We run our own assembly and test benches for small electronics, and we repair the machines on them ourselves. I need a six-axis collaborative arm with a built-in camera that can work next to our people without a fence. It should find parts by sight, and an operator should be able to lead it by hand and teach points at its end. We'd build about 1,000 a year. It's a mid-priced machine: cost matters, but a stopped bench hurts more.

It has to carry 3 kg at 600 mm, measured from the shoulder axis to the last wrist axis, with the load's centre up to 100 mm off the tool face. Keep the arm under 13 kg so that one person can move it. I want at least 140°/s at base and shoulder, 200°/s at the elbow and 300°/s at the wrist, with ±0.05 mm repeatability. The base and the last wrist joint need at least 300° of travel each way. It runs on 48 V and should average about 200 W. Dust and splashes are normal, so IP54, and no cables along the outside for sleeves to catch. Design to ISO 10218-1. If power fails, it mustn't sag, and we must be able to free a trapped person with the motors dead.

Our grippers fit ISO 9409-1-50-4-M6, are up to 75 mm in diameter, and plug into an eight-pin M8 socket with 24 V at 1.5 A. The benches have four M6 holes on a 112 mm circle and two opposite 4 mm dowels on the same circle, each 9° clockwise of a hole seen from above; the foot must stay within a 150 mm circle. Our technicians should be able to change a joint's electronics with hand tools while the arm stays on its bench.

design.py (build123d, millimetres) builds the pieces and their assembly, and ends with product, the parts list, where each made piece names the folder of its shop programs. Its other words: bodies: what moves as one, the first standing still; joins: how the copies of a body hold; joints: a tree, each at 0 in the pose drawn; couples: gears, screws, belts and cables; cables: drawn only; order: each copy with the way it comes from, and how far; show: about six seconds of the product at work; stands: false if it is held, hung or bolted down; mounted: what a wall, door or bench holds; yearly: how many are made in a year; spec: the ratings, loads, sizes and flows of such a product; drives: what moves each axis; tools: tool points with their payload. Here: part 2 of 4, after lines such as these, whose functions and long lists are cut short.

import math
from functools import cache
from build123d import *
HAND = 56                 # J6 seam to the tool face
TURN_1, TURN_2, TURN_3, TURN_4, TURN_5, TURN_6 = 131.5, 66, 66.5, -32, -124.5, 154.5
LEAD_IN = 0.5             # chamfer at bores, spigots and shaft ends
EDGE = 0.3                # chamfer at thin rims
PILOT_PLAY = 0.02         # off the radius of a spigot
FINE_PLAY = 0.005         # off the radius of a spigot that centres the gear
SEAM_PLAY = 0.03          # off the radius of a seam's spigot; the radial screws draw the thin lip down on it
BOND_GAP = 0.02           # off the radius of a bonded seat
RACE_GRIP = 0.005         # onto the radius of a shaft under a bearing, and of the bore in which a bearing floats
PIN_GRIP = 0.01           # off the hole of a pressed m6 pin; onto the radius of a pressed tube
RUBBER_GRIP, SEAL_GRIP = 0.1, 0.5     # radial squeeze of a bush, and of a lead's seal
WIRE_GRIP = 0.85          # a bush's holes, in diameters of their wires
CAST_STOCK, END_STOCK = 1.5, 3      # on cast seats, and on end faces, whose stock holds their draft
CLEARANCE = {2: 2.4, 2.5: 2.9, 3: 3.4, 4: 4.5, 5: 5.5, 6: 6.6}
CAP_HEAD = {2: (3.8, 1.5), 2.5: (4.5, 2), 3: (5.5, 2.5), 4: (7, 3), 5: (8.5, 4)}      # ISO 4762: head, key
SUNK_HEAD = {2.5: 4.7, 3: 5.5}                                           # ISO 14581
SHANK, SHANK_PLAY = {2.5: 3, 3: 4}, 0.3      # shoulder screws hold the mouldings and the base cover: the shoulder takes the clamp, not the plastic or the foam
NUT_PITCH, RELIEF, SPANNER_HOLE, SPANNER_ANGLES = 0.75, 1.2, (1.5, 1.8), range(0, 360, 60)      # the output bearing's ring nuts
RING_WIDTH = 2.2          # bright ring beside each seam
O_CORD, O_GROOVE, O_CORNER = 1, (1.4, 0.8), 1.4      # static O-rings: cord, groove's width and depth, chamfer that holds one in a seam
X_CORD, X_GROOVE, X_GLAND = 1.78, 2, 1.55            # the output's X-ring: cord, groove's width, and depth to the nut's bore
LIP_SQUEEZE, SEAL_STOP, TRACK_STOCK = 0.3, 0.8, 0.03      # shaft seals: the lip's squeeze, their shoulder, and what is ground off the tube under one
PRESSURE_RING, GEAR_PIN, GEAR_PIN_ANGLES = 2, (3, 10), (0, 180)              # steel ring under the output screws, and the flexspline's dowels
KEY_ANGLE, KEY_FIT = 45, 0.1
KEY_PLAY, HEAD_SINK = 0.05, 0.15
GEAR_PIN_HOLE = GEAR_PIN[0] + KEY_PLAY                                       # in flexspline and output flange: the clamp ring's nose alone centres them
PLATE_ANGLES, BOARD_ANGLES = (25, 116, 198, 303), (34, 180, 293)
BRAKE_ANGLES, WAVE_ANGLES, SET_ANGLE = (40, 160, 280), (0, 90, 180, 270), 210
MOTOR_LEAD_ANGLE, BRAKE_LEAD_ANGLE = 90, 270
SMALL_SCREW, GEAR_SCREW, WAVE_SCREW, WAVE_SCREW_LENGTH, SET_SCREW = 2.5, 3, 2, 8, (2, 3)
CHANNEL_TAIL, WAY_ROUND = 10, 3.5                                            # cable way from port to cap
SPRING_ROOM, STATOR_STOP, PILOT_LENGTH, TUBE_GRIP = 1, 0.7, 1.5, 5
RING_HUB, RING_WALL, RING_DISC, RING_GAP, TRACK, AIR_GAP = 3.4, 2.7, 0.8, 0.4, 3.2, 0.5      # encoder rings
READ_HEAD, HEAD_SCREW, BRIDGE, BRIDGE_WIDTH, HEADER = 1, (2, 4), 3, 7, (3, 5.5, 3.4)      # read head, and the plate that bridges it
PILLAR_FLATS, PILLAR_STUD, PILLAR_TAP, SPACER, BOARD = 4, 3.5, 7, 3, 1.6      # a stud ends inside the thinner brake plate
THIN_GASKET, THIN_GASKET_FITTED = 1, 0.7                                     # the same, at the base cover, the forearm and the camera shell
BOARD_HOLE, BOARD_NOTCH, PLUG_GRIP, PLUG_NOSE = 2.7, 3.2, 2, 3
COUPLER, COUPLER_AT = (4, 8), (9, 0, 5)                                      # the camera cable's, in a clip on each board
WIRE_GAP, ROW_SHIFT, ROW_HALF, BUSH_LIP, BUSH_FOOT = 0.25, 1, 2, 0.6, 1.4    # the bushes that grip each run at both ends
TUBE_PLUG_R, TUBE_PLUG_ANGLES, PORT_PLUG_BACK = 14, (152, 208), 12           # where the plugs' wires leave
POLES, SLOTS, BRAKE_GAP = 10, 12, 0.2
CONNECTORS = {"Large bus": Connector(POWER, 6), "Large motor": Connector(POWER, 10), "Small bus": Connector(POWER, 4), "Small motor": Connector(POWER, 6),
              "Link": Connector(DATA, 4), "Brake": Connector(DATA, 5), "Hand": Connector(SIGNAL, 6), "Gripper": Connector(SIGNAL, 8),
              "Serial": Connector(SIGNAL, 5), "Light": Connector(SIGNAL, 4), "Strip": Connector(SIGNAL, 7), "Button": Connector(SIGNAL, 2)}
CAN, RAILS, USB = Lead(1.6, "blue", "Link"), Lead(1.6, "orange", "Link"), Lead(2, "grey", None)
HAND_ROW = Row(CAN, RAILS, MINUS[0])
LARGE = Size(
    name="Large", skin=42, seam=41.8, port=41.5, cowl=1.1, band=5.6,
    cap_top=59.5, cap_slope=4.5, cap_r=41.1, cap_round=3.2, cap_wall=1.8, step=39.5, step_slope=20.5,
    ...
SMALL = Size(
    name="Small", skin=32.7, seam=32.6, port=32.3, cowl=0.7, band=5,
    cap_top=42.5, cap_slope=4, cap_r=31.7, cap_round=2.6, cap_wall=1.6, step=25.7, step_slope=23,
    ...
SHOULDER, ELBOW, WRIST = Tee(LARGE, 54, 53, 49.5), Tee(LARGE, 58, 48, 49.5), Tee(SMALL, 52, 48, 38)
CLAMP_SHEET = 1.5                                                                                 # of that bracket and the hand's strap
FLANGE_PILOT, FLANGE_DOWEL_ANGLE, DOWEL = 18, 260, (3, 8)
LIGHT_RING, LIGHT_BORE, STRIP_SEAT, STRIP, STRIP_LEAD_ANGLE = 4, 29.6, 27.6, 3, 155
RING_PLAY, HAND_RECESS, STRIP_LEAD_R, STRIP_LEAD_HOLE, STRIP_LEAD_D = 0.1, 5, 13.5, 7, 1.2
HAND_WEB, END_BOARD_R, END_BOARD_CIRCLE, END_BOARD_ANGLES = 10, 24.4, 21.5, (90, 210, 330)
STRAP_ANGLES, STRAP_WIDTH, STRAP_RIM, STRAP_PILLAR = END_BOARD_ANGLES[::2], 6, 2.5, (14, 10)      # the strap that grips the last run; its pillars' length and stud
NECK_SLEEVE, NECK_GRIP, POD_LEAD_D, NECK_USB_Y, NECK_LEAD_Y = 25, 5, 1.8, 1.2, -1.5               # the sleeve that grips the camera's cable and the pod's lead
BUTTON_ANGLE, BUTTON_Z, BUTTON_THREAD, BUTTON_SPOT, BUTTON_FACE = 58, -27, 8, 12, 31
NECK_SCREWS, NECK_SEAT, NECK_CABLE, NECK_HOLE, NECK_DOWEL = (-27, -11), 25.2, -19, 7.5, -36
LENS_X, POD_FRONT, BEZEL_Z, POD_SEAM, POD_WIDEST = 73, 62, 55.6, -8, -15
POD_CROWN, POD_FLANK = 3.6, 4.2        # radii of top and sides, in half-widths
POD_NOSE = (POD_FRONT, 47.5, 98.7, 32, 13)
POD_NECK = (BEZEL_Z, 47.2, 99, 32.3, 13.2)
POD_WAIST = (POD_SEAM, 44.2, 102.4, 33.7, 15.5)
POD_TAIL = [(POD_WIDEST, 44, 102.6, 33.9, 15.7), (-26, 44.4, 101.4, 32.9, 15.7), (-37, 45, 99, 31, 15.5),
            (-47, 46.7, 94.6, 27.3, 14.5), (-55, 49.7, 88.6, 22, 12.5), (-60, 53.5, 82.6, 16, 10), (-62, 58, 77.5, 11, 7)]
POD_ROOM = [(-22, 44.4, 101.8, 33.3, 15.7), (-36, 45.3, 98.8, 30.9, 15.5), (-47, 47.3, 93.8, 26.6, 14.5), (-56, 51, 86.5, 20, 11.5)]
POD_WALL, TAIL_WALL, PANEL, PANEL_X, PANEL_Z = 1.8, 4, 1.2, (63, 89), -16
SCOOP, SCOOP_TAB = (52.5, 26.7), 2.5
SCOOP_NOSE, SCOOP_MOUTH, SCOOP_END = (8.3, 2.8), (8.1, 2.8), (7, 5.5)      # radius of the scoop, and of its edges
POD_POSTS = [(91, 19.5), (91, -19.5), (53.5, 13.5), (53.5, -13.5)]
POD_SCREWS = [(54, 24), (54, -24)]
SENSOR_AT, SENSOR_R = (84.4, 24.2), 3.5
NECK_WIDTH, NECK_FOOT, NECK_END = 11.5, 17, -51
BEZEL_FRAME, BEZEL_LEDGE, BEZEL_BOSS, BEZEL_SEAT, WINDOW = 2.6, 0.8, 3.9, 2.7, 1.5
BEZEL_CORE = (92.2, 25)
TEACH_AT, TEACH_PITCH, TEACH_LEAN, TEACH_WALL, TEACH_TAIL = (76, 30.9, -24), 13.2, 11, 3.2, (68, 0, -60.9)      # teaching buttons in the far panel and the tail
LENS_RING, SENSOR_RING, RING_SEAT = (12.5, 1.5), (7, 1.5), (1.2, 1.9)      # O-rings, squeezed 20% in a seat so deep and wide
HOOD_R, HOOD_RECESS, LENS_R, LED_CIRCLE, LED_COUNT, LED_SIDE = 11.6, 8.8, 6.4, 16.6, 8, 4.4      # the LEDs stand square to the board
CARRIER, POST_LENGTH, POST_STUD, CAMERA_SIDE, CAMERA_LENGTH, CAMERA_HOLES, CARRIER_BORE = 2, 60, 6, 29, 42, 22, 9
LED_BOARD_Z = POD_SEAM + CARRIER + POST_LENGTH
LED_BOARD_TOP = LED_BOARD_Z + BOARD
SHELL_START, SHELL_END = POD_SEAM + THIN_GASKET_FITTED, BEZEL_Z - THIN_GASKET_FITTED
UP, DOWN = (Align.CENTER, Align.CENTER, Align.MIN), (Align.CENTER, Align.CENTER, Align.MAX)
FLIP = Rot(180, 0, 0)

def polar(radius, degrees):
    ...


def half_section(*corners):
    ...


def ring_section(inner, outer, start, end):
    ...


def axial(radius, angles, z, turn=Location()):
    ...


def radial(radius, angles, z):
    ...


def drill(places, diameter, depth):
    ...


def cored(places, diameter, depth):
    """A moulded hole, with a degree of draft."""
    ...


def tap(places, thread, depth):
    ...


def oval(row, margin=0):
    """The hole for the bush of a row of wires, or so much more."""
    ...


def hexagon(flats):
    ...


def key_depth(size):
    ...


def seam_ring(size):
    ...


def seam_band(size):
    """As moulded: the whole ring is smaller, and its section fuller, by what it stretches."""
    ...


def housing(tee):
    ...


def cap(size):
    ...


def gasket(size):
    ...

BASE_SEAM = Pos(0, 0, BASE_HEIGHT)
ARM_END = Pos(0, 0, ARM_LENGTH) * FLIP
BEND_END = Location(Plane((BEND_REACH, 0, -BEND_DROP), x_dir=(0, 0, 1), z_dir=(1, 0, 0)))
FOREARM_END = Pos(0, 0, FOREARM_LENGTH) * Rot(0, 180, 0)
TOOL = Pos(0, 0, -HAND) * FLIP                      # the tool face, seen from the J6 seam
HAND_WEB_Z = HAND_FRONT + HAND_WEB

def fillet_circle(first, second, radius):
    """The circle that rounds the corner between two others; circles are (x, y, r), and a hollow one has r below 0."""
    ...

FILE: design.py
def arc_outline(z, circles, rounds):
    """Arcs of these circles in turn, anticlockwise, each joined to the next by a round."""
    chain = [c for first, second, radius in zip(circles, circles[1:] + circles[:1], rounds) for c in (first, fillet_circle(first, second, radius))]
    bearing = lambda a, b: math.degrees(math.atan2((b[1] - a[1]) / (a[2] - b[2]) * a[2], (b[0] - a[0]) / (a[2] - b[2]) * a[2]))
    with BuildSketch(Plane.XY.offset(z)) as sketch:
        with BuildLine():
            for before, circle, after in zip(chain[-1:] + chain, chain, chain[1:] + chain[:1]):
                start, way = bearing(circle, before), math.copysign(1, circle[2])
                CenterArc(circle[:2], abs(circle[2]), start, way * ((way * (bearing(circle, after) - start)) % 360))
        make_face()
    return sketch.sketch


def pod_circles(row, inset):
    """Top, left side, bottom and right side of the pod."""
    _, bottom, top, half, _ = row
    crown, flank, middle = POD_CROWN * half, POD_FLANK * half, (bottom + top) / 2 - 1
    return (top - crown, 0, crown - inset), (middle, half - flank, flank - inset), (bottom + crown, 0, crown - inset), (middle, flank - half, flank - inset)


def pod_outline(row, inset=0, scoop=None):
    """The pod's section; in front, two scoops lead to the screws that hold its shell."""
    top, left, bottom, right = pod_circles(row, inset)
    corner = row[4] - inset
    if not scoop:
        return arc_outline(row[0], [top, left, bottom, right], [corner] * 4)
    hollow, horn = -scoop[0] - inset, max(scoop[1] - inset, 0.8)
    return arc_outline(row[0], [top, left, (*SCOOP, hollow), bottom, (SCOOP[0], -SCOOP[1], hollow), right], [corner, *[horn] * 4, corner])


def row_at(z, first, second):
    share = (z - first[0]) / (second[0] - first[0])
    return tuple(a + (b - a) * share for a, b in zip(first, second))


def neck_outline(z, inset=0):
    """The neck flares into a saddle on the end module."""
    half, foot, heel = NECK_WIDTH - inset, NECK_FOOT - inset, 26
    flare = NECK_FOOT - NECK_WIDTH
    with BuildSketch(Plane.XY.offset(z)) as sketch:
        with BuildLine():
            Polyline((29.6 + inset / 2, foot), (heel + inset, foot), (heel + inset, -foot), (29.6 + inset / 2, -foot))
            RadiusArc((29.6 + inset / 2, -foot), (38, -half), -2 * flare)
            Polyline((38, -half), (49, -half), (49, half), (38, half))
            RadiusArc((38, half), (29.6 + inset / 2, foot), -2 * flare)
        make_face()
    return sketch.sketch


@cache
def camera_base_blank():
    rim = row_at(POD_SEAM + CAST_STOCK, POD_TAIL[0], POD_WAIST)
    with BuildPart() as panels:
        with BuildSketch(Plane.XZ):
            with Locations((sum(PANEL_X) / 2, PANEL_Z - 40)):
                SlotOverall(80, PANEL_X[1] - PANEL_X[0], rotation=90)
        extrude(amount=40, both=True)
        loft([pod_outline((z - 0.5, bottom - 2, top + 2, half - PANEL, corner * 0.7)) for z, bottom, top, half, corner in POD_TAIL], mode=Mode.SUBTRACT)
    with BuildPart() as blank:
        loft([pod_outline(row) for row in POD_TAIL])
        add(panels.part, mode=Mode.SUBTRACT)
        loft([pod_outline(POD_TAIL[0]), pod_outline(rim)])
        loft([neck_outline(POD_WIDEST), neck_outline(NECK_END, 1.3)])
    return blank.part


TEACH_FLANK = Pos(*TEACH_AT) * Rot(-90 - TEACH_LEAN, 0, 0)
TEACH_BUTTONS = [TEACH_FLANK, TEACH_FLANK * Pos(0, TEACH_PITCH), Pos(*TEACH_TAIL) * FLIP]      # point, vision, gripper


@cache
def camera_base_room():
    rim = (POD_SEAM + CAST_STOCK, POD_TAIL[0][1] - 0.3, POD_TAIL[0][2] + 0.3, POD_TAIL[0][3] + 0.3, POD_TAIL[0][4])
    with BuildPart() as lugs:
        with BuildSketch(Plane.XY.offset(rim[0])):
            for x, y in POD_POSTS[:2]:
                SlotCenterPoint((x + 4, y * 1.2), (x, y), 7)
            with Locations(*((x - 4.2, y * 1.85) for x, y in POD_POSTS[2:])):
                RectangleRounded(18, 30, 3.5)
        extrude(amount=-55, taper=-1.5)
    with BuildPart() as room:
        loft([pod_outline(row, TAIL_WALL) for row in (rim, *POD_ROOM)], ruled=True)
        add(lugs.part, mode=Mode.SUBTRACT)
        split(bisect_by=Plane(TEACH_BUTTONS[0]).offset(-TEACH_WALL), keep=Keep.BOTTOM)
    return room.part


def neck_place(z):
    return radial(SMALL.skin, [0], -HAND - z)[0] * FLIP


def make_camera_base():
    with BuildPart() as base:
        add(camera_base_blank())
        add(camera_base_room(), mode=Mode.SUBTRACT)
        split(bisect_by=Plane.XY.offset(POD_SEAM), keep=Keep.BOTTOM)
        Cylinder(SMALL.skin, HAND, align=DOWN, mode=Mode.SUBTRACT)
        tap([Pos(*at, POD_SEAM) for at in POD_POSTS], SMALL_SCREW, 5)
        tap([Pos(*at, POD_SEAM) for at in POD_SCREWS], 3, 6.5)
        for z in NECK_SCREWS:
            drill([neck_place(z) * Pos(0, 0, 1)], 4, 1)
            tap([neck_place(z)], 4, 8)
        drill([neck_place(NECK_CABLE) * Pos(0, 0, 1)], NECK_HOLE, 20)
        drill([neck_place(NECK_DOWEL) * Pos(0, 0, 1)], DOWEL[0] + KEY_PLAY, DOWEL[1] / 2 + 1.5)
        drill([at * FLIP for at in TEACH_BUTTONS], BUTTON_SPOT, 3)
        drill(TEACH_BUTTONS, BUTTON_THREAD, 7)
    return base.part


def shell_row(z):
    return row_at(z, POD_WAIST, POD_NECK)


@cache
def camera_shell_outside():
    tab = shell_row(POD_SEAM + SCOOP_TAB)
    with BuildPart() as outside:
        loft([pod_outline(shell_row(SHELL_START)), pod_outline(tab)])
        loft([pod_outline(tab, 0, SCOOP_END), pod_outline(shell_row(SHELL_END), 0, SCOOP_MOUTH)])
        drill([Pos(*at, POD_SEAM + SCOOP_TAB) for at in POD_SCREWS], SHANK[3] + SHANK_PLAY, SCOOP_TAB)
    return outside.part


@cache
def camera_shell_room():
    with BuildPart() as room:
        loft([pod_outline(shell_row(SHELL_START), POD_WALL, SCOOP_END), pod_outline(shell_row(SHELL_END), POD_WALL, SCOOP_MOUTH)])
    return room.part


def make_camera_shell():
    with BuildPart() as shell:
        add(camera_shell_outside())
        add(camera_shell_room(), mode=Mode.SUBTRACT)
    return shell.part


def make_shell_gasket():
    row = (0, *POD_WAIST[1:])
    with BuildPart() as part:
        extrude(pod_outline(row), amount=THIN_GASKET)
        extrude(pod_outline(row, POD_WALL, SCOOP_END), amount=THIN_GASKET, mode=Mode.SUBTRACT)
        drill([Pos(*at, THIN_GASKET) for at in POD_SCREWS], SHANK[3] + SHANK_PLAY, THIN_GASKET)
    return part.part


def make_bezel_gasket():
    row = (0, *POD_NECK[1:])
    with BuildPart() as part:
        extrude(pod_outline(row, 0, SCOOP_MOUTH), amount=THIN_GASKET)
        extrude(pod_outline(row, POD_WALL, SCOOP_MOUTH), amount=THIN_GASKET, mode=Mode.SUBTRACT)
    return part.part


def window_outline(z, inset=0):
    """The window passes round the four screws and the light sensor."""
    frame = BEZEL_FRAME + inset
    top, left, bottom, right = pod_circles(POD_NOSE, frame)
    posts = [(*at, -BEZEL_BOSS - inset) for at in POD_POSTS]
    hollow, sensor = -SCOOP_NOSE[0] - frame, (*SENSOR_AT, -SENSOR_R - 1.5 - inset)
    circles = [top, posts[0], sensor, left, (*SCOOP, hollow), posts[2], bottom, posts[3], (SCOOP[0], -SCOOP[1], hollow), right, posts[1]]
    return arc_outline(z, circles, [0.9] * 9 + [3 - inset, 0.9])


@cache
def bezel_outside():
    ledge, depth, posts = POD_FRONT - WINDOW, POD_FRONT - LED_BOARD_TOP, [Pos(*at, POD_FRONT) for at in POD_POSTS]
    with BuildPart() as outside:
        loft([pod_outline(POD_NECK, 0, SCOOP_MOUTH), pod_outline((POD_FRONT - 1, *POD_NOSE[1:]), 0, SCOOP_NOSE),
              pod_outline(POD_NOSE, 0.8, SCOOP_NOSE)], ruled=True)
        extrude(window_outline(ledge), amount=WINDOW, mode=Mode.SUBTRACT)
        extrude(window_outline(LED_BOARD_TOP, BEZEL_LEDGE), amount=ledge - LED_BOARD_TOP, taper=-0.7, mode=Mode.SUBTRACT)
        cored(posts, CAP_HEAD[SMALL_SCREW][0] + 0.6, BEZEL_SEAT)
        cored(posts, SHANK[SMALL_SCREW] + SHANK_PLAY, depth)
        cored([Pos(*SENSOR_AT, POD_FRONT)], 2 * SENSOR_R + 0.2, depth)
    return outside.part


@cache
def bezel_room():
    """The seat of the light sensor's O-ring, and a core in the thick corner."""
    seat = SENSOR_R + RING_SEAT[0]
    with BuildPart() as room:
        with Locations((*SENSOR_AT, BEZEL_Z)):
            Cone(seat + 0.03, seat - 0.03, RING_SEAT[1], align=UP)
        with Locations((*BEZEL_CORE, BEZEL_Z)):
            Cone(1.3, 1.2, 4, align=UP)
    return room.part


def make_camera_bezel():
    with BuildPart() as bezel:
        add(bezel_outside())
        add(bezel_room(), mode=Mode.SUBTRACT)
    return bezel.part


def make_camera_window():
    with BuildPart() as window:
        extrude(window_outline(0, 0.15), amount=WINDOW)
        drill([Pos(LENS_X, 0, WINDOW)], 2 * HOOD_R + 0.3, WINDOW)
    return window.part


def lens_hood_corners():
    length, seat = POD_FRONT - LED_BOARD_TOP, LENS_R + RING_SEAT[0]
    return [(seat, 0, EDGE), (seat, RING_SEAT[1]), (LENS_R + 0.2, RING_SEAT[1]), (LENS_R + 0.2, length - 1), (HOOD_RECESS, length - 1), (HOOD_RECESS, length),
            (HOOD_R, length, EDGE), (HOOD_R, length - WINDOW), (HOOD_R + 1, length - WINDOW), (HOOD_R + 1, 0)]


def make_lens_hood():
    with BuildPart() as hood:
        revolve(half_section(*lens_hood_corners()), Axis.Z)
    return hood.part


CAMERA_SCREWS = [(LENS_X + x * CAMERA_HOLES / 2, y * CAMERA_HOLES / 2) for x in (-1, 1) for y in (-1, 1)]
LED_LEAD, TEACH_LEAD, LED_LEAD_HOLE = (LENS_X, -21), (LENS_X, 21), 9


def make_camera_carrier():
    with BuildPart() as carrier:
        extrude(pod_outline((0, *POD_WAIST[1:]), POD_WALL + 0.25, SCOOP_END), amount=CARRIER)
        drill([Pos(*at, CARRIER) for at in POD_POSTS + CAMERA_SCREWS], CLEARANCE[SMALL_SCREW], CARRIER)
        drill([Pos(LENS_X, 0, CARRIER)], 2 * CARRIER_BORE, CARRIER)
        drill([Pos(*at, CARRIER) for at in (LED_LEAD, TEACH_LEAD)], LED_LEAD_HOLE, CARRIER)
    return carrier.part


def make_led_board():
    with BuildPart() as board:
        extrude(pod_outline((0, *POD_NECK[1:]), POD_WALL + 0.3, SCOOP_MOUTH), amount=BOARD)
        drill([Pos(*at, BOARD) for at in POD_POSTS], SHANK[SMALL_SCREW] + 0.1, BOARD)
        drill([Pos(LENS_X, 0, BOARD)], 2 * LENS_R + 1.2, BOARD)
    return board.part


def end_board_outline():
    """A notch lets it pass the heads of the neck screws, and a slot the light strip's lead."""
    with BuildSketch() as outline:
        Circle(END_BOARD_R)
        with Locations((NECK_SEAT, 0)):
            RectangleRounded(9.4, 9, 1.5, mode=Mode.SUBTRACT)
        SlotCenterPoint(polar(END_BOARD_R, STRIP_LEAD_ANGLE), polar(STRIP_LEAD_R, STRIP_LEAD_ANGLE), 2 * STRIP_LEAD_D, mode=Mode.SUBTRACT)
    return outline.sketch


def make_end_board():
    with BuildPart() as board:
        extrude(end_board_outline(), amount=BOARD)
        drill(axial(END_BOARD_CIRCLE, END_BOARD_ANGLES, BOARD), BOARD_HOLE, BOARD)
    return board.part


def make_cable_strap():
    """It bridges the end board on two pillars, and keeps J6's twist from the hand's plug."""
    with BuildPart() as strap:
        with BuildSketch() as outline:
            for angle in STRAP_ANGLES:
                SlotCenterPoint(polar(END_BOARD_CIRCLE / 2, angle), polar(END_BOARD_CIRCLE, angle), STRAP_WIDTH)
            add(oval(HAND_ROW, STRAP_RIM))
            fillet(outline.vertices().group_by(Axis.Y)[-2], 2)
            add(oval(HAND_ROW), mode=Mode.SUBTRACT)
        extrude(amount=CLAMP_SHEET)
        drill(axial(END_BOARD_CIRCLE, STRAP_ANGLES, CLAMP_SHEET), CLEARANCE[SMALL_SCREW], CLAMP_SHEET)
    return strap.part


# ================================================================ inside a joint: made pieces
def turned(corners):
    with BuildPart() as part:
        revolve(half_section(*corners), Axis.Z)
    return part.part


def output_flange_outside(size):
    """Spigot, shoulder and seat of the output bearing, relief, and the inner nut's thread."""
    spigot, shoulder, seat, thread = size.spigot - SEAM_PLAY, size.sleeve + size.land, size.sleeve + RACE_GRIP, size.inner_thread
    root, relief = thread - 0.6, size.roller_end + RELIEF - 0.2
    return [(spigot, -RING_WIDTH, O_CORNER), (spigot, size.lip_end, EDGE), (shoulder, size.lip_end), (shoulder, size.roller_z), (seat, size.roller_z),
            (seat, relief - RELIEF), (root, relief - RELIEF), (root, relief), (thread, relief), (thread, size.sleeve_end, LEAD_IN)]


def output_flange_inside(size):
    """The room round the flexspline, the pilot of the clamp ring, and the recess for the pressure ring."""
    room, recess = size.sleeve - 3.5, pressure_ring_r(size) + 0.25
    return [(room, size.sleeve_end, EDGE), (room, size.boss_z), (size.tube, size.boss_z, EDGE), (size.tube, size.output_seat),
            (recess, size.output_seat), (recess, -RING_WIDTH, EDGE)]

def output_flange(size):
    """Its key pin slides in after the outer nut is tight, and the band keeps it in."""
    web = size.boss_z - size.output_seat
    with BuildPart() as flange:
        revolve(half_section(*output_flange_outside(size), *output_flange_inside(size)), Axis.Z)
        revolve(ring_section(size.x_root, size.nut_bore, size.x_z - X_GROOVE / 2, size.x_z + X_GROOVE / 2), Axis.Z, mode=Mode.SUBTRACT)
        drill(axial(size.output_circle, size.output_angles, size.boss_z), CLEARANCE[size.output_screw[0]], web)
        drill(axial(size.pin_circle, GEAR_PIN_ANGLES, size.boss_z), GEAR_PIN_HOLE, web)
        tap(radial(size.spigot, size.seam_angles, size.seam_z), size.screw, size.seam_screw - 2)
        drill(radial(size.spigot, [KEY_ANGLE], size.seam_z), size.key[0] + KEY_PLAY, key_depth(size))
    return flange.part


def pressure_ring_r(size):
    return size.output_circle + CAP_HEAD[size.output_screw[0]][0] / 2 + 0.25


def pressure_ring(size):
    """It spreads the full preload of the output screws over the flange's aluminium web."""
    with BuildPart() as ring:
        revolve(ring_section(size.tube_bore + 0.2, pressure_ring_r(size), 0, PRESSURE_RING), Axis.Z)
        drill(axial(size.output_circle, size.output_angles, PRESSURE_RING), CLEARANCE[size.output_screw[0]], PRESSURE_RING)
    return ring.part


def outer_nut_corners(size):
    """From its nose, which bears on the outer ring only; the flange's X-ring runs in its bore."""
    nose, bore, step = size.roller_seat - 0.2, size.nut_bore, size.nut_step
    return ([(nose, size.roller_z), (nose, step), (size.outer_thread, step, EDGE), (size.outer_thread, size.nut_z)],
            [(size.chamber, size.roller_z), (size.chamber, step), (bore, step), (bore, size.nut_z, LEAD_IN)])


def inner_nut_corners(size):
    """From its nose, which bears on the inner ring only."""
    nose, rim, step = size.sleeve + size.land, size.chamber - 0.7, size.roller_end + 0.6
    return ([(nose, size.roller_end), (nose, step), (rim, step, EDGE), (rim, size.sleeve_end)],
            [(size.inner_thread, size.roller_end, 0.1), (size.inner_thread, size.sleeve_end)])


def outer_nut_holes(size):
    """A tubular pin spanner reaches them between the flange's spigot and the housing's rim, while the key pin is out."""
    return axial(size.outer_thread - 1.8, SPANNER_ANGLES, size.nut_z, FLIP)


def inner_nut_holes(size):
    return axial(size.inner_thread + 1.7, SPANNER_ANGLES, size.sleeve_end)


def ring_nut(corners, holes):
    outside, inside = corners
    with BuildPart() as nut:
        revolve(half_section(*outside, *inside[::-1]), Axis.Z)
        drill(holes, *SPANNER_HOLE)
    return nut.part


def clamp_ring_outside(size):
    """Its nose centres the flexspline's boss on the output flange."""
    nose = size.tube - FINE_PLAY
    return [(nose, size.output_seat + 0.2, EDGE), (nose, size.clamp_z), (size.boss, size.clamp_z, LEAD_IN), (size.boss, size.clamp_end, EDGE)]


def clamp_ring_inside(size):
    return [(size.tube_seat, size.clamp_end, EDGE), (size.tube_seat, size.tube_z), (size.tube_bore, size.tube_z), (size.tube_bore, size.output_seat + 0.2)]


def clamp_ring(size):
    with BuildPart() as ring:
        revolve(half_section(*clamp_ring_outside(size), *clamp_ring_inside(size)), Axis.Z)
        drill(axial(size.output_circle, size.output_angles, size.clamp_end), size.output_screw[0], size.clamp)
        drill(axial(size.pin_circle, GEAR_PIN_ANGLES, size.clamp_z, FLIP), GEAR_PIN[0] - PIN_GRIP, gear_pin_depth(size))
    return ring.part


def gear_pin_depth(size):
    return size.gear_pin_z + GEAR_PIN[1] - size.clamp_z


def tube_front(size):
    seat, step = size.tube_seat + PIN_GRIP, size.clamp_end + 0.5
    return [(seat, size.tube_z, EDGE), (seat, step), (size.tube, step)]


def tube_rear(size):
    """From the far end: the seats of the tube's bearing and of the output encoder's ring, each with its shoulder."""
    bearing, ring = size.tube_bearing[0] / 2 - FINE_PLAY, size.tube_seat - FINE_PLAY
    return [(bearing, size.tube_end, 0.2), (bearing, size.head_z), (ring, size.head_z), (ring, size.output_ring_z), (size.tube, size.output_ring_z)]


def tube_track(size):
    """Where the tube seal runs: ground and hard-chromed."""
    return [(size.tube - TRACK_STOCK, z) for z in (tube_front(size)[-1][1], size.wave_z)]


def cable_tube(size):
    return turned([(size.tube_bore, size.tube_z), *tube_front(size)[:-1], *tube_track(size), (size.tube, size.wave_z), *tube_rear(size)[::-1], (size.tube_bore, size.tube_end)])


def shaft_front(size):
    """The seats of wave generator, shaft seal and front bearing, ground in one pass, and the bearing's shoulder."""
    bearing = size.front_bearing[0] / 2
    return [(bearing - FINE_PLAY, size.shaft_z, EDGE), (bearing - FINE_PLAY, size.front_bearing_z - 0.3), (bearing + RACE_GRIP, size.front_bearing_z),
            (bearing + RACE_GRIP, size.collar_z), (size.rotor_seat, size.collar_z), (size.collar, size.collar_z + 0.4)]


def shaft_rear(size):
    """From the collar: seats of rotor, rear bearing, brake disc and encoder ring."""
    seat, bearing, ring = size.rotor_seat - BOND_GAP, size.rear_bearing[0] / 2 + RACE_GRIP, size.encoder_seat - FINE_PLAY
    step = min(bearing + 1.2, seat - EDGE)
    return [(size.collar, size.stack_z - 0.5), (seat, size.stack_z - 0.5), (seat, size.stack_end + 0.5), (step, size.stack_end + 1),
            (step, size.rear_bearing_z), (bearing, size.rear_bearing_z), (bearing, size.spring_z), (size.brake_seat, size.spring_z + 0.6),
            (size.brake_seat, size.encoder_z), (ring, size.encoder_z), (ring, size.shaft_end, EDGE)]


def motor_shaft(size):
    start = size.brake_z + 2
    with BuildPart() as shaft:
        revolve(half_section(*shaft_front(size), *shaft_rear(size), (size.shaft_bore, size.shaft_end), (size.shaft_bore, size.shaft_z)), Axis.Z)
        with Locations(*axial(size.brake_flats / 2 + 1, (0, 180), start)):
            Box(2, 2 * size.brake_seat, size.encoder_z - start, align=UP, mode=Mode.SUBTRACT)
        tap(axial(size.wave_circle, WAVE_ANGLES, size.shaft_z, FLIP), WAVE_SCREW, 6)
    return shaft.part


def front_plate_outside(size):
    """From the motor's side: the bearing's hub, the rim that the housing's pilot centres, and the seal's nose."""
    hub, rim, nose = size.front_bearing[1] / 2 + 2, size.pilot - PILOT_PLAY / 2, size.shaft_seal[1] / 2 + 2
    return [(hub, size.collar_z, EDGE), (hub, size.web_back), (rim, size.web_back, EDGE), (rim, size.plate_z), (nose, size.plate_z), (nose, size.plate_nose, EDGE)]


def front_plate_inside(size):
    bearing, seal = size.front_bearing[1] / 2 + RACE_GRIP, size.shaft_seal[1] / 2
    return [(bearing, size.collar_z, LEAD_IN), (bearing, size.front_bearing_z), (seal, size.front_bearing_z, 0.2), (seal, size.shaft_seal_z),
            (seal - 1, size.shaft_seal_z), (seal - 1, size.plate_nose)]


def front_plate(size):
    """It carries the front bearing and the shaft seal, and goes in with the gear. The wave spring presses it on the rigid ring's spigot harder than the gear's thrust can lift."""
    width, depth = O_GROOVE
    with BuildPart() as plate:
        revolve(half_section(*front_plate_outside(size), *front_plate_inside(size)[::-1]), Axis.Z)
        revolve(ring_section(size.pilot - depth, size.pilot, size.plate_groove, size.plate_groove + width), Axis.Z, mode=Mode.SUBTRACT)
    return plate.part


def encoder_plate_outline(size):
    with BuildSketch() as outline:
        Circle(size.tube_bearing[1] / 2 + 3)
        SlotCenterToCenter(2 * size.board_circle, BRIDGE_WIDTH, rotation=size.bridge_angle)
    return outline.sketch


def encoder_plate(size):
    """It carries the cable tube's bearing and the read head, on two pillars of its own. The bearing is pressed in with retaining compound, which holds it when the plate is warm."""
    with BuildPart() as plate:
        extrude(encoder_plate_outline(size), amount=BRIDGE)
        drill([Pos(0, 0, BRIDGE)], size.tube_bearing[1] - 2 * RACE_GRIP, BRIDGE)
        drill(axial(size.board_circle, size.bridge_angles, BRIDGE), CLEARANCE[SMALL_SCREW], BRIDGE)
        drill(axial(size.head_circle, size.bridge_angles, BRIDGE), HEAD_SCREW[0], BRIDGE)
    return plate.part


def brake_plate_outside(size):
    rim, pilot, hub = size.bore - 0.15, size.stator - PILOT_PLAY, size.rear_bearing[1] / 2 + 2.3
    return [(rim, size.brake_z), (rim, size.deck), (pilot, size.deck), (pilot, size.deck - PILOT_LENGTH, EDGE),
            (hub, size.deck - PILOT_LENGTH), (hub, size.rear_bearing_z, EDGE)]


def brake_plate_inside(size):
    bearing, bore, floor = size.rear_bearing[1] / 2 + RACE_GRIP, size.rear_bearing[0] / 2 + 1.5, size.spring_z + SPRING_ROOM
    return [(bearing, size.rear_bearing_z, LEAD_IN), (bearing, floor), (bore, floor), (bore, size.brake_z)]


def brake_plate_threads(size):
    return [(size.cap_circle, size.cap_angles), (size.board_circle, BOARD_ANGLES + size.bridge_angles), (size.brake_circle, BRAKE_ANGLES)]


def brake_plate_ways(size):
    """Angle, floor and width of the open notches for the harness, the motor's leads and its thermistor's."""
    return [(0, size.stator + STATOR_STOP, size.channel), (MOTOR_LEAD_ANGLE, size.lead_circle - 1.4, size.motor.span + 6), (BRAKE_LEAD_ANGLE, size.lead_circle - 1.4, 8)]


def brake_plate(size):
    depth = size.brake_plate + PILOT_LENGTH
    with BuildPart() as plate:
        revolve(half_section(*brake_plate_outside(size), *brake_plate_inside(size)), Axis.Z)
        drill(axial(size.cap_circle, PLATE_ANGLES, size.brake_z), CLEARANCE[SMALL_SCREW], depth)
        for circle, angles in brake_plate_threads(size):
            drill(axial(circle, angles, size.brake_z), SMALL_SCREW, depth)
        with BuildSketch(Plane.XY.offset(size.brake_z)):
            for angle, floor, width in brake_plate_ways(size):
                with PolarLocations(floor + 10, 1, angle):
                    RectangleRounded(20, width, WAY_ROUND)
        extrude(amount=-depth, mode=Mode.SUBTRACT)
    return plate.part


def drive_board_outline(size):
    """Notches for the cap's pillars, the leads of motor and brake, and the bush of the port's wires."""
    with BuildSketch() as outline:
        Circle(size.board_r)
        for angle in size.cap_angles:
            SlotCenterPoint(polar(size.cap_circle + 2, angle), polar(size.cap_circle, angle), 6, mode=Mode.SUBTRACT)
        for angle, connector in ((MOTOR_LEAD_ANGLE, size.motor), (BRAKE_LEAD_ANGLE, CONNECTORS["Brake"])):
            with PolarLocations(size.board_r, 1, angle):
                RectangleRounded(2 * BOARD_NOTCH, connector.span + 4, 1, mode=Mode.SUBTRACT)
        with Locations((size.riser_x + 3, ROW_SHIFT)):
            RectangleRounded(6 + 2 * ROW_HALF, size.row.centres + 2 * ROW_HALF, ROW_HALF, mode=Mode.SUBTRACT)
        Circle(size.board_bore, mode=Mode.SUBTRACT)
    return outline.sketch


def drive_board(size):
    with BuildPart() as board:
        extrude(drive_board_outline(size), amount=BOARD)
        drill(axial(size.board_circle, BOARD_ANGLES, BOARD), BOARD_HOLE, BOARD)
    return board.part


# ================================================================ the pieces that come in several sizes
def make_large_seam_ring():
    return seam_ring(LARGE)


def make_small_seam_ring():
    return seam_ring(SMALL)


def make_large_seam_band():
    return seam_band(LARGE)


def make_small_seam_band():
    return seam_band(SMALL)


def make_large_cap():
    return cap(LARGE)


def make_small_cap():
    return cap(SMALL)


def make_large_gasket():
    return gasket(LARGE)


def make_small_gasket():
    return gasket(SMALL)


def make_large_output_flange():
    return output_flange(LARGE)


def make_small_output_flange():
    return output_flange(SMALL)


def make_large_pressure_ring():
    return pressure_ring(LARGE)


def make_small_pressure_ring():
    return pressure_ring(SMALL)


def make_large_outer_nut():
    return ring_nut(outer_nut_corners(LARGE), outer_nut_holes(LARGE))


def make_small_outer_nut():
    return ring_nut(outer_nut_corners(SMALL), outer_nut_holes(SMALL))


def make_large_inner_nut():
    return ring_nut(inner_nut_corners(LARGE), inner_nut_holes(LARGE))


def make_small_inner_nut():
    return ring_nut(inner_nut_corners(SMALL), inner_nut_holes(SMALL))


def make_large_clamp_ring():
    return clamp_ring(LARGE)


def make_small_clamp_ring():
    return clamp_ring(SMALL)


def make_large_encoder_plate():
    return encoder_plate(LARGE)


def make_small_encoder_plate():
    return encoder_plate(SMALL)


def make_large_cable_tube():
    return cable_tube(LARGE)


def make_small_cable_tube():
    return cable_tube(SMALL)


def make_large_motor_shaft():
    return motor_shaft(LARGE)


def make_small_motor_shaft():
    return motor_shaft(SMALL)


def make_large_front_plate():
    return front_plate(LARGE)


def make_small_front_plate():
    return front_plate(SMALL)


def make_large_brake_plate():
    return brake_plate(LARGE)


def make_small_brake_plate():
    return brake_plate(SMALL)


def make_large_drive_board():
    return drive_board(LARGE)


def make_small_drive_board():
    return drive_board(SMALL)


def make_shoulder_housing():
    return housing(SHOULDER)


def make_elbow_housing():
    return housing(ELBOW)


def make_wrist_housing():
    return housing(WRIST)


# ================================================================ bought: screws and pins
def shank(thread, start, length):
    tip = 0.12 * thread
    return [(thread / 2, -start), (thread / 2, -length, tip), (0, -length)]


@cache
def cap_screw(thread, length, shoulder=0):
    """A shoulder, if it has one, is part of its length."""
    head, key = CAP_HEAD[thread]
    neck = [(SHANK[thread] / 2, 0), (SHANK[thread] / 2, -shoulder)] if shoulder else []
    with BuildPart() as screw:
        revolve(half_section((0, thread), (head / 2, thread, thread / 10), (head / 2, 0), *neck, *shank(thread, shoulder, length)), Axis.Z)
        extrude(Pos(0, 0, thread) * hexagon(key), amount=-0.55 * thread, mode=Mode.SUBTRACT)
    return screw.part


def button_screw():  # ISO 7380 M2.5 x 6
    with BuildPart() as screw:
        revolve(half_section((0, 1.4), (1, 1.4), (2.15, 0.55), (2.35, 0.2), (2.35, 0), *shank(SMALL_SCREW, 0, 6)), Axis.Z)
        extrude(Pos(0, 0, 1.4) * hexagon(1.5), amount=-1, mode=Mode.SUBTRACT)
    return screw.part


def set_screw(thread, length):
    with BuildPart() as screw:
        revolve(half_section((0, 0), *shank(thread, 0, length)), Axis.Z)
        extrude(hexagon(0.45 * thread), amount=-0.6 * thread, mode=Mode.SUBTRACT)
    return screw.part


def sunk_screw(thread, length):
    head = SUNK_HEAD[thread] / 2
    with BuildPart() as screw:
        revolve(half_section((0, 0), (head, 0), *shank(thread, head - thread / 2, length)), Axis.Z)
        extrude(hexagon(0.66 * thread), amount=-0.4 * thread, mode=Mode.SUBTRACT)
    return screw.part


def dowel(diameter, length):
    return turned([(0, 0), (diameter / 2, 0, diameter / 10), (diameter / 2, length, diameter / 10), (0, length)])


@cache
def pillar(length, stud=PILLAR_STUD):
    with BuildPart() as part:
        extrude(hexagon(PILLAR_FLATS), amount=length)
        Cylinder(SMALL_SCREW / 2, stud, align=DOWN)
        drill([Pos(0, 0, length)], SMALL_SCREW, PILLAR_TAP)
    return part.part


def plain_ring(inner, outer, start, end):
    return turned([(inner, start), (outer, start), (outer, end), (inner, end)])


# ================================================================ bought: the drive train
def bearing_rings(bore, outside, width):
    race = bore / 2 + 0.16 * (outside - bore)
    ridge = lambda r: [(r, width / 2 - 1.2), (r + 1.2, width / 2), (r, width / 2 + 1.2)]
    return (turned([(bore / 2, 0, EDGE), (race, 0), *ridge(race), (race, width), (bore / 2, width, EDGE)]),
            turned([(outside / 2, 0, EDGE), (race + 0.1, 0), *ridge(race + 0.1), (race + 0.1, width), (outside / 2, width, EDGE)]))


def wave_spring(size):  # drawn as the ring that it fills when pressed
    outer = size.rear_bearing[1] / 2 - 0.1
    return plain_ring(outer - 2.4, outer, size.spring_z, size.spring_z + SPRING_ROOM)


def rigid_ring(size):  # its teeth aren't drawn
    with BuildPart() as ring:
        revolve(half_section((size.pitch, size.gear_z), (size.rigid, size.gear_z, EDGE), (size.rigid, size.web_z, EDGE), (size.pilot, size.web_z),
                             (size.pilot, size.plate_z, EDGE), (size.pitch, size.plate_z)), Axis.Z)
        drill(axial(size.gear_circle, size.gear_angles, size.web_z), CLEARANCE[GEAR_SCREW], size.rigid_width)
    return ring.part


def flexspline(size):  # drawn round and without teeth
    """Its boss is ordered with these holes. The screws' friction carries the torque; the pins are a slip fit, and catch an overload."""
    inner, outer, floor = size.pitch - 0.7, size.pitch - 0.1, size.clamp_z - 0.5
    with BuildPart() as cup:
        revolve(half_section((size.tube, size.boss_z), (size.boss, size.boss_z), (size.boss, floor), (outer, floor), (outer, size.web_z),
                             (inner, size.web_z), (inner, size.clamp_z), (size.tube, size.clamp_z)), Axis.Z)
        drill(axial(size.output_circle, size.output_angles, size.clamp_z), CLEARANCE[size.output_screw[0]], size.boss_width)
        drill(axial(size.pin_circle, GEAR_PIN_ANGLES, size.clamp_z), GEAR_PIN_HOLE, size.boss_width)
    return cup.part


def wave_generator(size):  # drawn round, with its bearing
    """Its hub reaches into the cup, and holds the tube seal in front of its screws."""
    face, cam, pilot = size.wave_z, size.pitch - 0.75, size.front_bearing[0] / 2
    heads, seat, stop = size.wave_circle + CAP_HEAD[WAVE_SCREW][0] / 2 + 0.2, size.tube_seal[1] / 2, size.tube_seal_z + size.tube_seal[2]
    with BuildPart() as generator:
        revolve(half_section((size.shaft_bore, face), (cam - 3.6, face), (cam - 3.6, face + 1), (cam - 1.2, face + 1), (cam - 1.2, face), (cam, face, EDGE),
                             (cam, size.web_z), (pilot, size.web_z, EDGE), (pilot, size.shaft_z), (size.shaft_bore, size.shaft_z)), Axis.Z)
        revolve(half_section((heads, face), (heads, stop), (seat, stop), (seat, size.tube_seal_z, EDGE), (seat + 2, size.tube_seal_z, EDGE), (seat + 2, face)), Axis.Z)
        drill(axial(size.wave_circle, WAVE_ANGLES, size.shaft_z), CLEARANCE[WAVE_SCREW], size.shaft_z - face)
    return generator.part


def lip_seal(bore, outside, width):
    """A rubber-covered ring with one free lip, which faces the grease at z = 0."""
    shaft, case, wall = bore / 2, outside / 2, 0.7
    return turned([(case + RUBBER_GRIP, 0), (case + RUBBER_GRIP, width, 0.2), (shaft + 0.6, width), (shaft - LIP_SQUEEZE, 0.6), (shaft + 0.2, 0.3),
                   (shaft + 1.1, width - wall), (case - wall, width - wall), (case - wall, 0)])


def x_ring(size):
    """Drawn on its groove's floor."""
    lobe = X_CORD / 5
    with BuildPart() as ring:
        with BuildSketch(Plane.XZ):
            with Locations((size.x_root + X_CORD / 2, size.x_z)):
                Rectangle(X_CORD - 1.5 * lobe, X_CORD - 1.5 * lobe)
                with GridLocations(X_CORD - 2 * lobe, X_CORD - 2 * lobe, 2, 2):
                    Circle(lobe)
        revolve(axis=Axis.Z)
    return ring.part


def stator_slots(size, inset=0):
    inner, outer = size.stator_bore + 1.5, size.stator - 2.8
    with BuildSketch(Plane.XY.offset(size.stack_z)) as slots:
        with PolarLocations(0, SLOTS):
            Polygon((inner + inset, inset - 0.13 * inner), (outer - inset, inset - 0.17 * outer), (outer - inset, 0.17 * outer - inset), (inner + inset, 0.13 * inner - inset), align=None)
    return slots.sketch


def stator_core(size):
    with BuildPart() as core:
        revolve(ring_section(size.stator_bore, size.stator - BOND_GAP, size.stack_z, size.stack_end), Axis.Z)
        extrude(stator_slots(size), amount=size.stack, mode=Mode.SUBTRACT)
    return core.part


def stator_winding(size):
    inner, outer = size.stator_bore + 1, size.stator - 1.5
    with BuildPart() as winding:
        extrude(stator_slots(size, 0.2), amount=size.stack)
        for root, way in ((size.stack_z, -1), (size.stack_end, 1)):
            tip = root + way * size.end_turns
            revolve(half_section((inner, root), (outer, root), (outer, tip, LEAD_IN), (inner, tip, 1)), Axis.Z)
    return winding.part


def rotor(size):
    outer, start, end = size.stator_bore - 0.4, size.stack_z - 0.5, size.stack_end + 0.5
    with BuildPart() as ring:
        revolve(half_section((size.rotor_seat, start, EDGE), (outer, start), (outer, end), (size.rotor_seat, end, EDGE)), Axis.Z)
        with Locations(*axial(outer, range(0, 360, 360 // POLES), start)):
            Box(4, 1.2, end - start, align=UP, mode=Mode.SUBTRACT)
    return ring.part


def brake_levels(size):
    """Faces of the friction disc."""
    return size.brake_end - 2.7, size.brake_end - 1.3


def brake_body(size):
    """Magnet with its coil and springs, armature and end plate."""
    inner, (low, high), disc_r = size.brake_seat + 1.8, brake_levels(size), size.brake_circle - 2.8
    with BuildPart() as body:
        revolve(half_section((inner, size.brake_z), (size.brake_r, size.brake_z), (size.brake_r, low - 1.5), (size.brake_r - 0.8, low - 1.5), (size.brake_r - 0.8, low - 1.2),
                             (size.brake_r, low - 1.2), (size.brake_r, low - BRAKE_GAP), (inner, low - BRAKE_GAP)), Axis.Z)
        revolve(ring_section(inner, size.brake_r, high + BRAKE_GAP, size.brake_end), Axis.Z)
        with Locations(*axial(size.brake_circle, BRAKE_ANGLES, low - BRAKE_GAP)):
            Cylinder(size.brake_circle - disc_r - 0.4, high - low + 2 * BRAKE_GAP, align=UP)
        drill(axial(size.brake_circle, BRAKE_ANGLES, size.brake_end), CLEARANCE[SMALL_SCREW], size.brake)
    return body.part


def brake_disc(size):
    (low, high), hub = brake_levels(size), size.brake_seat + 1.5
    with BuildPart() as part:
        revolve(half_section((0, low - 2), (hub, low - 2), (hub, low), (size.brake_circle - 2.8, low), (size.brake_circle - 2.8, high), (hub, high), (hub, size.brake_end), (0, size.brake_end)), Axis.Z)
        with BuildSketch(Plane.XY.offset(low - 2)):
            Circle(size.brake_seat + 0.03)
            Rectangle(size.brake_flats + 0.06, 3 * size.brake_seat, mode=Mode.INTERSECT)
        extrude(amount=size.brake, mode=Mode.SUBTRACT)
    return part.part


def set_screw_places(size):
    """Where the set screws of the motor's and the output's encoder ring bear on their seats."""
    middle = (RING_HUB - RING_DISC) / 2
    return [radial(seat - FINE_PLAY, [SET_ANGLE], z)[0] for seat, z in ((size.encoder_seat, size.encoder_z + middle), (size.tube_seat, size.output_ring_z + RING_DISC + middle))]


def encoder_ring(bore, z, rim, disc_z, screw):
    """A hub with a set screw, and a disc that carries the magnetic track."""
    with BuildPart() as ring:
        revolve(ring_section(bore, bore + RING_WALL, z, z + RING_HUB), Axis.Z)
        revolve(ring_section(bore, rim, disc_z, disc_z + RING_DISC), Axis.Z)
        drill([screw * Pos(0, 0, SET_SCREW[1])], SET_SCREW[0], SET_SCREW[1] + 1)
    return ring.part


def motor_encoder_ring(size):
    return encoder_ring(size.encoder_seat, size.encoder_z, size.encoder, size.shaft_end - RING_DISC, set_screw_places(size)[0])


def output_encoder_ring(size):
    return encoder_ring(size.tube_seat, size.output_ring_z, size.encoder - TRACK - AIR_GAP, size.output_ring_z, set_screw_places(size)[1])


def header_place(size):
    radius, angle = size.header_at
    return axial(radius, [angle], size.board_z, FLIP)[0]


def read_head(size):
    """The encoder's board, centred on the tube's bearing. Two opposite sensors read each ring, so that a shift isn't read as a turn."""
    across, (thick, wide, length) = [angle + 90 for angle in size.bridge_angles], HEADER
    with BuildPart() as head:
        revolve(ring_section(size.tube_bearing[1] / 2 + PILOT_PLAY, size.encoder + 1.5, size.head_z, size.bridge_z), Axis.Z)
        for radius, track_z in ((size.encoder - TRACK / 2, size.shaft_end), (size.encoder - 1.5 * TRACK - AIR_GAP, size.output_ring_z + RING_DISC)):
            with Locations(*axial(radius, across, size.head_z)):
                Box(TRACK - AIR_GAP, 4, size.head_z - track_z - AIR_GAP, align=DOWN)
        with Locations(header_place(size) * Pos(0, 0, length)):
            Box(thick, wide, size.board_z - size.bridge_z - length, align=UP)
        extrude(header_place(size) * plug_nose(*HEADER), amount=PLUG_NOSE, dir=(0, 0, 1))
        drill(axial(size.head_circle, size.bridge_angles, size.bridge_z), CLEARANCE[HEAD_SCREW[0]], READ_HEAD)
    return head.part


def grommet(size):
    """A slit liner that keeps the wires off the clamp ring and the heads of the output screws."""
    bore, seat, face = size.tube_bore - 0.7, size.tube_bore + RUBBER_GRIP, size.mouth_z
    return turned([(bore, face - 1, EDGE), (seat + 1.2, face - 1), (seat + 1.2, face), (seat, face), (seat, size.tube_z, EDGE), (bore, size.tube_z)])


def bundle_xy(size, wire, lay=0):
    """A wire's place in a tube, where the row is rolled up to a ring; lay: how far the ring is turned."""
    return polar(size.bundle, (size.row.y[USB] - size.row.y[wire]) * 360 / size.row.width + lay)


def wire_bush(shape, holes):
    """A slit rubber insert that snaps into a board or a sheet at z = 0, and squeezes each wire; shape(margin) is its outline."""
    with BuildPart() as bush:
        for margin, start, height in ((BUSH_LIP, -BUSH_FOOT, BUSH_FOOT), (RUBBER_GRIP, 0, BOARD), (BUSH_LIP, BOARD, BUSH_LIP)):
            extrude(Pos(0, 0, start) * shape(margin), amount=height)
        extrude(Pos(0, 0, BOARD) * shape(0), amount=BUSH_LIP, mode=Mode.SUBTRACT)
        for wire, at in holes.items():
            drill([Pos(*at, BOARD)], WIRE_GRIP * wire.d, BOARD + BUSH_FOOT)
    return bush.part


def centre_bush(size):
    def shape(margin):
        with BuildSketch() as sketch:
            Circle(size.board_bore + margin)
        return sketch.sketch
    return wire_bush(shape, {wire: bundle_xy(size, wire) for wire in size.wires})


def row_bush(row):
    return wire_bush(lambda margin: oval(row, margin), {wire: (0, y) for wire, y in row.y.items()})


def edge_bush_place(size):
    return Pos(size.riser_x, ROW_SHIFT, size.board_z)


def make_neck_sleeve():
    """It lines the neck, and its slit head squeezes the camera's cable and the pod's lead."""
    with BuildPart() as part:
        Cylinder(NECK_HOLE / 2 + RUBBER_GRIP, NECK_SLEEVE, align=UP)
        drill([Pos(0, 0, NECK_SLEEVE)], NECK_HOLE - 1, NECK_SLEEVE - NECK_GRIP)
        for y, diameter in ((NECK_USB_Y, USB.d), (NECK_LEAD_Y, POD_LEAD_D)):
            drill([Pos(0, y, NECK_GRIP)], WIRE_GRIP * diameter, NECK_GRIP)
    return part.part


def sleeve(hole, bore, length, grip=RUBBER_GRIP):
    return plain_ring(bore / 2, hole / 2 + grip, 0, length)


def make_carrier_grommet():
    seat, bore = LED_LEAD_HOLE / 2 + RUBBER_GRIP, LED_LEAD_HOLE / 2 - 1
    return turned([(bore, -1), (seat + 1, -1, EDGE), (seat + 1, 0), (seat, 0), (seat, CARRIER), (seat + 1, CARRIER), (seat + 1, CARRIER + 1, EDGE), (bore, CARRIER + 1)])


def o_ring(bore, cord):
    with BuildPart() as ring:
        Torus((bore + cord) / 2, cord / 2)
    return ring.part


# ================================================================ bought: plugs, sockets and the camera
def plug_nose(thick, wide, length):
    with BuildSketch(Plane.XY.offset(length)) as nose:
        Rectangle(thick - 0.8, wide - 1.8)
        with Locations((0.4 - thick / 2, wide / 8)):
            Rectangle(0.4, 0.8)      # key
    return nose.sketch


def socket(thick, wide, length):
    with BuildPart() as part:
        Box(thick, wide, length, align=UP)
        extrude(plug_nose(thick, wide, length), amount=-PLUG_NOSE, mode=Mode.SUBTRACT)
    return part.part


def plug(thick, wide, length):
    with BuildPart() as part:
        extrude(plug_nose(thick, wide, length), amount=-PLUG_NOSE)
        with Locations((0, 0, length)):
            Box(thick - 0.2, wide - 1.4, PLUG_GRIP, align=UP)
    return part.part


def make_coupler_clip():
    radius, height = COUPLER[0] / 2, COUPLER_AT[2]
    with BuildPart() as clip:
        with BuildSketch(Plane.XY.offset(1)):
            Circle(radius + 0.3)
            with Locations((height / 2, 0)):
                Rectangle(height, 3)
            Circle(radius, mode=Mode.SUBTRACT)
            with Locations((-radius, 0)):
                Rectangle(radius, 1.6 * radius, mode=Mode.SUBTRACT)
        extrude(amount=COUPLER[1] - 2)
    return clip.part


def panel_socket(thread, flange, nose, poles, inside):
    with BuildPart() as part:
        revolve(half_section((0, -inside), (thread / 2, -inside, EDGE), (thread / 2, 0), (flange / 2, 0), (flange / 2, 1.5, EDGE), (thread / 2, 1.5),
                             (thread / 2, nose, EDGE), (thread / 2 - 0.9, nose), (thread / 2 - 0.9, 1), (0, 1)), Axis.Z)
        with Locations((0, 0, 1)):
            with PolarLocations(thread / 4, poles):
                Cylinder(thread / 24, nose - 2, align=UP)
    return part.part


def make_coupler():
    radius, length = COUPLER[0] / 2, COUPLER[1]
    return turned([(0, 0), (radius, 0, EDGE), (radius, length / 2 - 0.2), (radius - 0.3, length / 2), (radius, length / 2 + 0.2), (radius, length, EDGE), (0, length)])


def make_button():
    return turned([(0, -8), (BUTTON_THREAD / 2, -8, EDGE), (BUTTON_THREAD / 2, 0), (5.6, 0), (5.6, 1, LEAD_IN), (3.9, 1), (3.9, 0.4), (3.5, 0.4), (3.5, 1.9, LEAD_IN), (0, 1.9)])


def make_camera():
    front = POD_FRONT - 1.5 - POD_SEAM - CARRIER
    with BuildPart() as camera:
        Box(CAMERA_SIDE, CAMERA_SIDE, CAMERA_LENGTH, align=UP)
        chamfer(camera.edges().filter_by(Axis.Z), 1.5)
        revolve(half_section((0, CAMERA_LENGTH), (10, CAMERA_LENGTH), (10, POST_LENGTH - 3, 1), (LENS_R, POST_LENGTH - 3), (LENS_R, front, EDGE),
                             (5.6, front), (3.4, front - 1.5), (3.4, front - 3), (0, front - 3)), Axis.Z)
        Box(7, 12, 7, align=DOWN)      # its cable's plug
        drill([Pos(x - LENS_X, y, 0) * FLIP for x, y in CAMERA_SCREWS], SMALL_SCREW, 5.5)
    return camera.part


def make_lens():
    front = POD_FRONT - 1.5 - POD_SEAM - CARRIER
    return turned([(0, front - 3), (3.4, front - 3), (3.4, front - 1.5), (2, front - 1.1), (0, front - 1)])


def make_light_sensor():
    return turned([(0, 0), (SENSOR_R, 0), (SENSOR_R, POD_FRONT - LED_BOARD_TOP - 0.3, EDGE), (0, POD_FRONT - LED_BOARD_TOP - 0.3)])


# ================================================================ where everything stands
class Joint:
    """One module: its housing's frame and body, its output's frame and body."""

    def __init__(self, name, index, tee, frame, out, housing_body, output_body, speed, rated, peak):
        self.name, self.index, self.tee, self.size, self.frame, self.out = name, index, tee, tee.size, frame, out
        self.housing_body, self.output_body, self.rotor_body = housing_body, output_body, name + " rotor"
        self.speed, self.rated, self.peak = speed, rated, peak
        self.port = frame * tee.port

    def own(self, piece, count=1):
        """Its copies of a piece that comes in its size."""
        return numbered(f"{self.size.name} {piece}", self.index % 3, count)

    def common(self, piece, count=1):
        """Its copies of a piece that all six joints share."""
        return numbered(piece, self.index, count)


def numbered(piece, block, count=1):
    return [f"{piece}-{block * count + k + 1}" for k in range(count)]


def turn(degrees):
    return Rot(0, 0, degrees)


AT_1 = BASE_SEAM * turn(TURN_1)
AT_2 = AT_1 * SHOULDER.port * turn(TURN_2)
AT_ARM = AT_2 * SHOULDER.port
AT_3 = AT_ARM * ARM_END * ELBOW.port.inverse()
AT_BEND = AT_3 * turn(TURN_3)
AT_FOREARM = AT_BEND * BEND_END
AT_4 = AT_FOREARM * FOREARM_END * WRIST.port.inverse()

AT_5 = AT_4 * turn(TURN_4) * WRIST.port.inverse()
AT_6 = AT_5 * turn(TURN_5) * WRIST.port.inverse()
AT_HAND = AT_6 * turn(TURN_6)
AT_TOOL = AT_HAND * TOOL

# Speed, rated and peak torque. The two lip seals take 0.025 Nm (large) or 0.015 Nm (small) of the motor, and X-ring and band 0.5 or 0.4 Nm of the output.
# Motor x ratio x 0.7, less these, gives 64.6 and 12.5 Nm steadily; the elbow, which runs faster, is held to less. The brakes only hold: a stop is made by the motors.
JOINTS = J1, J2, J3, J4, J5, J6 = [
    Joint("base", 0, SHOULDER, AT_1, BASE_SEAM, "shoulder link", "foot", 160, 60, 100),
    Joint("shoulder", 1, SHOULDER, AT_2, AT_1 * SHOULDER.port, "upper arm", "shoulder link", 160, 60, 100),
    Joint("elbow", 2, ELBOW, AT_3, AT_BEND, "upper arm", "forearm", 225, 30, 65),
    Joint("wrist 1", 3, WRIST, AT_4, AT_5 * WRIST.port, "forearm", "wrist link 1", 360, 10, 28),
    Joint("wrist 2", 4, WRIST, AT_5, AT_6 * WRIST.port, "wrist link 1", "wrist link 2", 360, 10, 28),
    Joint("wrist 3", 5, WRIST, AT_6, AT_HAND, "wrist link 2", "hand", 360, 10, 28)]
BIG, LITTLE = JOINTS[:3], JOINTS[3:]
HOUSINGS = ["Shoulder housing-1", "Shoulder housing-2", "Elbow housing-1", "Wrist housing-1", "Wrist housing-2", "Wrist housing-3"]

# each seam: its frame, its body, the piece with the lip, the piece with the spigot
LARGE_SEAMS = [(J1.out, "foot", "Base-1", "Large output flange-1"), (J2.out, "shoulder link", HOUSINGS[0], "Large output flange-2"),
               (J2.port, "upper arm", HOUSINGS[1], "Upper arm-1"), (J3.port, "upper arm", HOUSINGS[2], "Upper arm-1"),
               (J3.out, "forearm", "Elbow bend-1", "Large output flange-3")]
SMALL_SEAMS = [(J4.port, "forearm", HOUSINGS[3], "Forearm-1"), (J4.out, "wrist link 1", HOUSINGS[4], "Small output flange-1"),
               (J5.out, "wrist link 2", HOUSINGS[5], "Small output flange-2"), (J6.out, "hand", "End module-1", "Small output flange-3")]
SEAMS = {LARGE: LARGE_SEAMS, SMALL: SMALL_SEAMS}


def seam_screws(size):
    return radial(size.lip - HEAD_SINK, size.seam_angles, size.seam_z)


def seam_key(size):
    return radial(size.spigot - key_depth(size), [KEY_ANGLE], size.seam_z)


def board_sockets(size):
    """Kind and place of the six sockets that lie on a drive board's cap side, where a finger reaches them."""
    bus, back, (bus_angle, link_angle) = size.name + " bus", size.riser_x - PORT_PLUG_BACK, TUBE_PLUG_ANGLES
    plugs = {"tube bus": (bus, polar(TUBE_PLUG_R, bus_angle), bus_angle + 180), "tube Link": ("Link", polar(TUBE_PLUG_R, link_angle), link_angle + 180),
             "port bus": (bus, (back + 1.7, -size.bus.wide / 2 - 3.5), 30), "port Link": ("Link", (back + 0.5, size.row.width / 2 + 1.25), 0),
             "motor": (size.name + " motor", polar(size.rim_plug, MOTOR_LEAD_ANGLE), MOTOR_LEAD_ANGLE),
             "brake": ("Brake", polar(size.rim_plug, BRAKE_LEAD_ANGLE), BRAKE_LEAD_ANGLE)}
    return {role: (kind, Pos(*rear, size.board_top + CONNECTORS[kind].thick / 2) * turn(heading) * Rot(0, 90, 0) * Pos(0, 0, -CONNECTORS[kind].mated))
            for role, (kind, rear, heading) in plugs.items()}


def coupler_place(size):
    return Pos(*COUPLER_AT) * Pos(0, 0, size.board_top) * Rot(0, 90, 0)


END_BOARD_TOP = HAND_WEB_Z + SPACER + BOARD
STRAP = Pos(0, 0, END_BOARD_TOP + STRAP_PILLAR[0])
END_SOCKETS = {role: (kind, Pos(x, y, END_BOARD_TOP) * turn(angle)) for role, kind, x, y, angle in (
    ("arm", "Hand", 1.5, 0, 0), ("gripper", "Gripper", -13, -6.5, 0), ("serial", "Serial", -6.5, 2, 0), ("strip", "Strip", -9, 13, 0),
    ("pod", "Light", 12, -3, 0), ("free", "Button", *polar(14.7, BUTTON_ANGLE), BUTTON_ANGLE))}
LED_SOCKETS = {"pod": ("Light", Pos(*LED_LEAD, LED_BOARD_Z) * FLIP),
               **{k: ("Button", Pos(TEACH_LEAD[0] + 5.4 - 6.2 * k, TEACH_LEAD[1], LED_BOARD_Z) * FLIP) for k in range(len(TEACH_BUTTONS))}}
SOCKETS = {kind: [] for kind in CONNECTORS}
for board, frame, sockets in [*((*j.own("drive board"), j.frame, board_sockets(j.size)) for j in JOINTS), ("End board-1", AT_HAND, END_SOCKETS), ("LED board-1", AT_TOOL, LED_SOCKETS)]:
    for kind, place in sockets.values():
        SOCKETS[kind].append((board, frame * place))
CAP_PILLARS = {}
for j in JOINTS:
    for angle in j.size.cap_angles:
        CAP_PILLARS.setdefault(round(j.tee.cap_pillars[90 < angle < 270]), []).append((j, j.frame * axial(j.size.cap_circle, [angle], j.size.brake_z)[0]))


def fixed(joints, piece, places=(Location(),)):
    return [j.frame * at * piece for j in joints for at in places]


def turning(joints, piece, places=(Location(),)):
    return [j.out * at * piece for j in joints for at in places]


def on_seams(size, piece, places=(Location(),)):
    return [seam[0] * at * piece for seam in SEAMS[size] for at in places]


def lifted(z):
    return [Pos(0, 0, z)]


def on_pod(piece, points, z, turned_over=Location()):
    return [AT_TOOL * Pos(*at, z) * turned_over * piece for at in points]


def cap_pillars(length):
    return [at * pillar(length) for _, at in CAP_PILLARS[length]]


def connected(kind, half):
    piece = half(CONNECTORS[kind].thick, CONNECTORS[kind].wide, CONNECTORS[kind].length)
    return [at * piece for _, at in SOCKETS[kind]]


def in_all(piece, places):
    """A piece that both sizes of joint share; places(size) gives where."""
    return [j.frame * at * piece for j in JOINTS for at in places(j.size)]


if __name__ == "__main__":
    shoulder_housing, wrist_housing = make_shoulder_housing(), make_wrist_housing()
    large_cap, small_cap, large_gasket, small_gasket = make_large_cap(), make_small_cap(), make_large_gasket(), make_small_gasket()
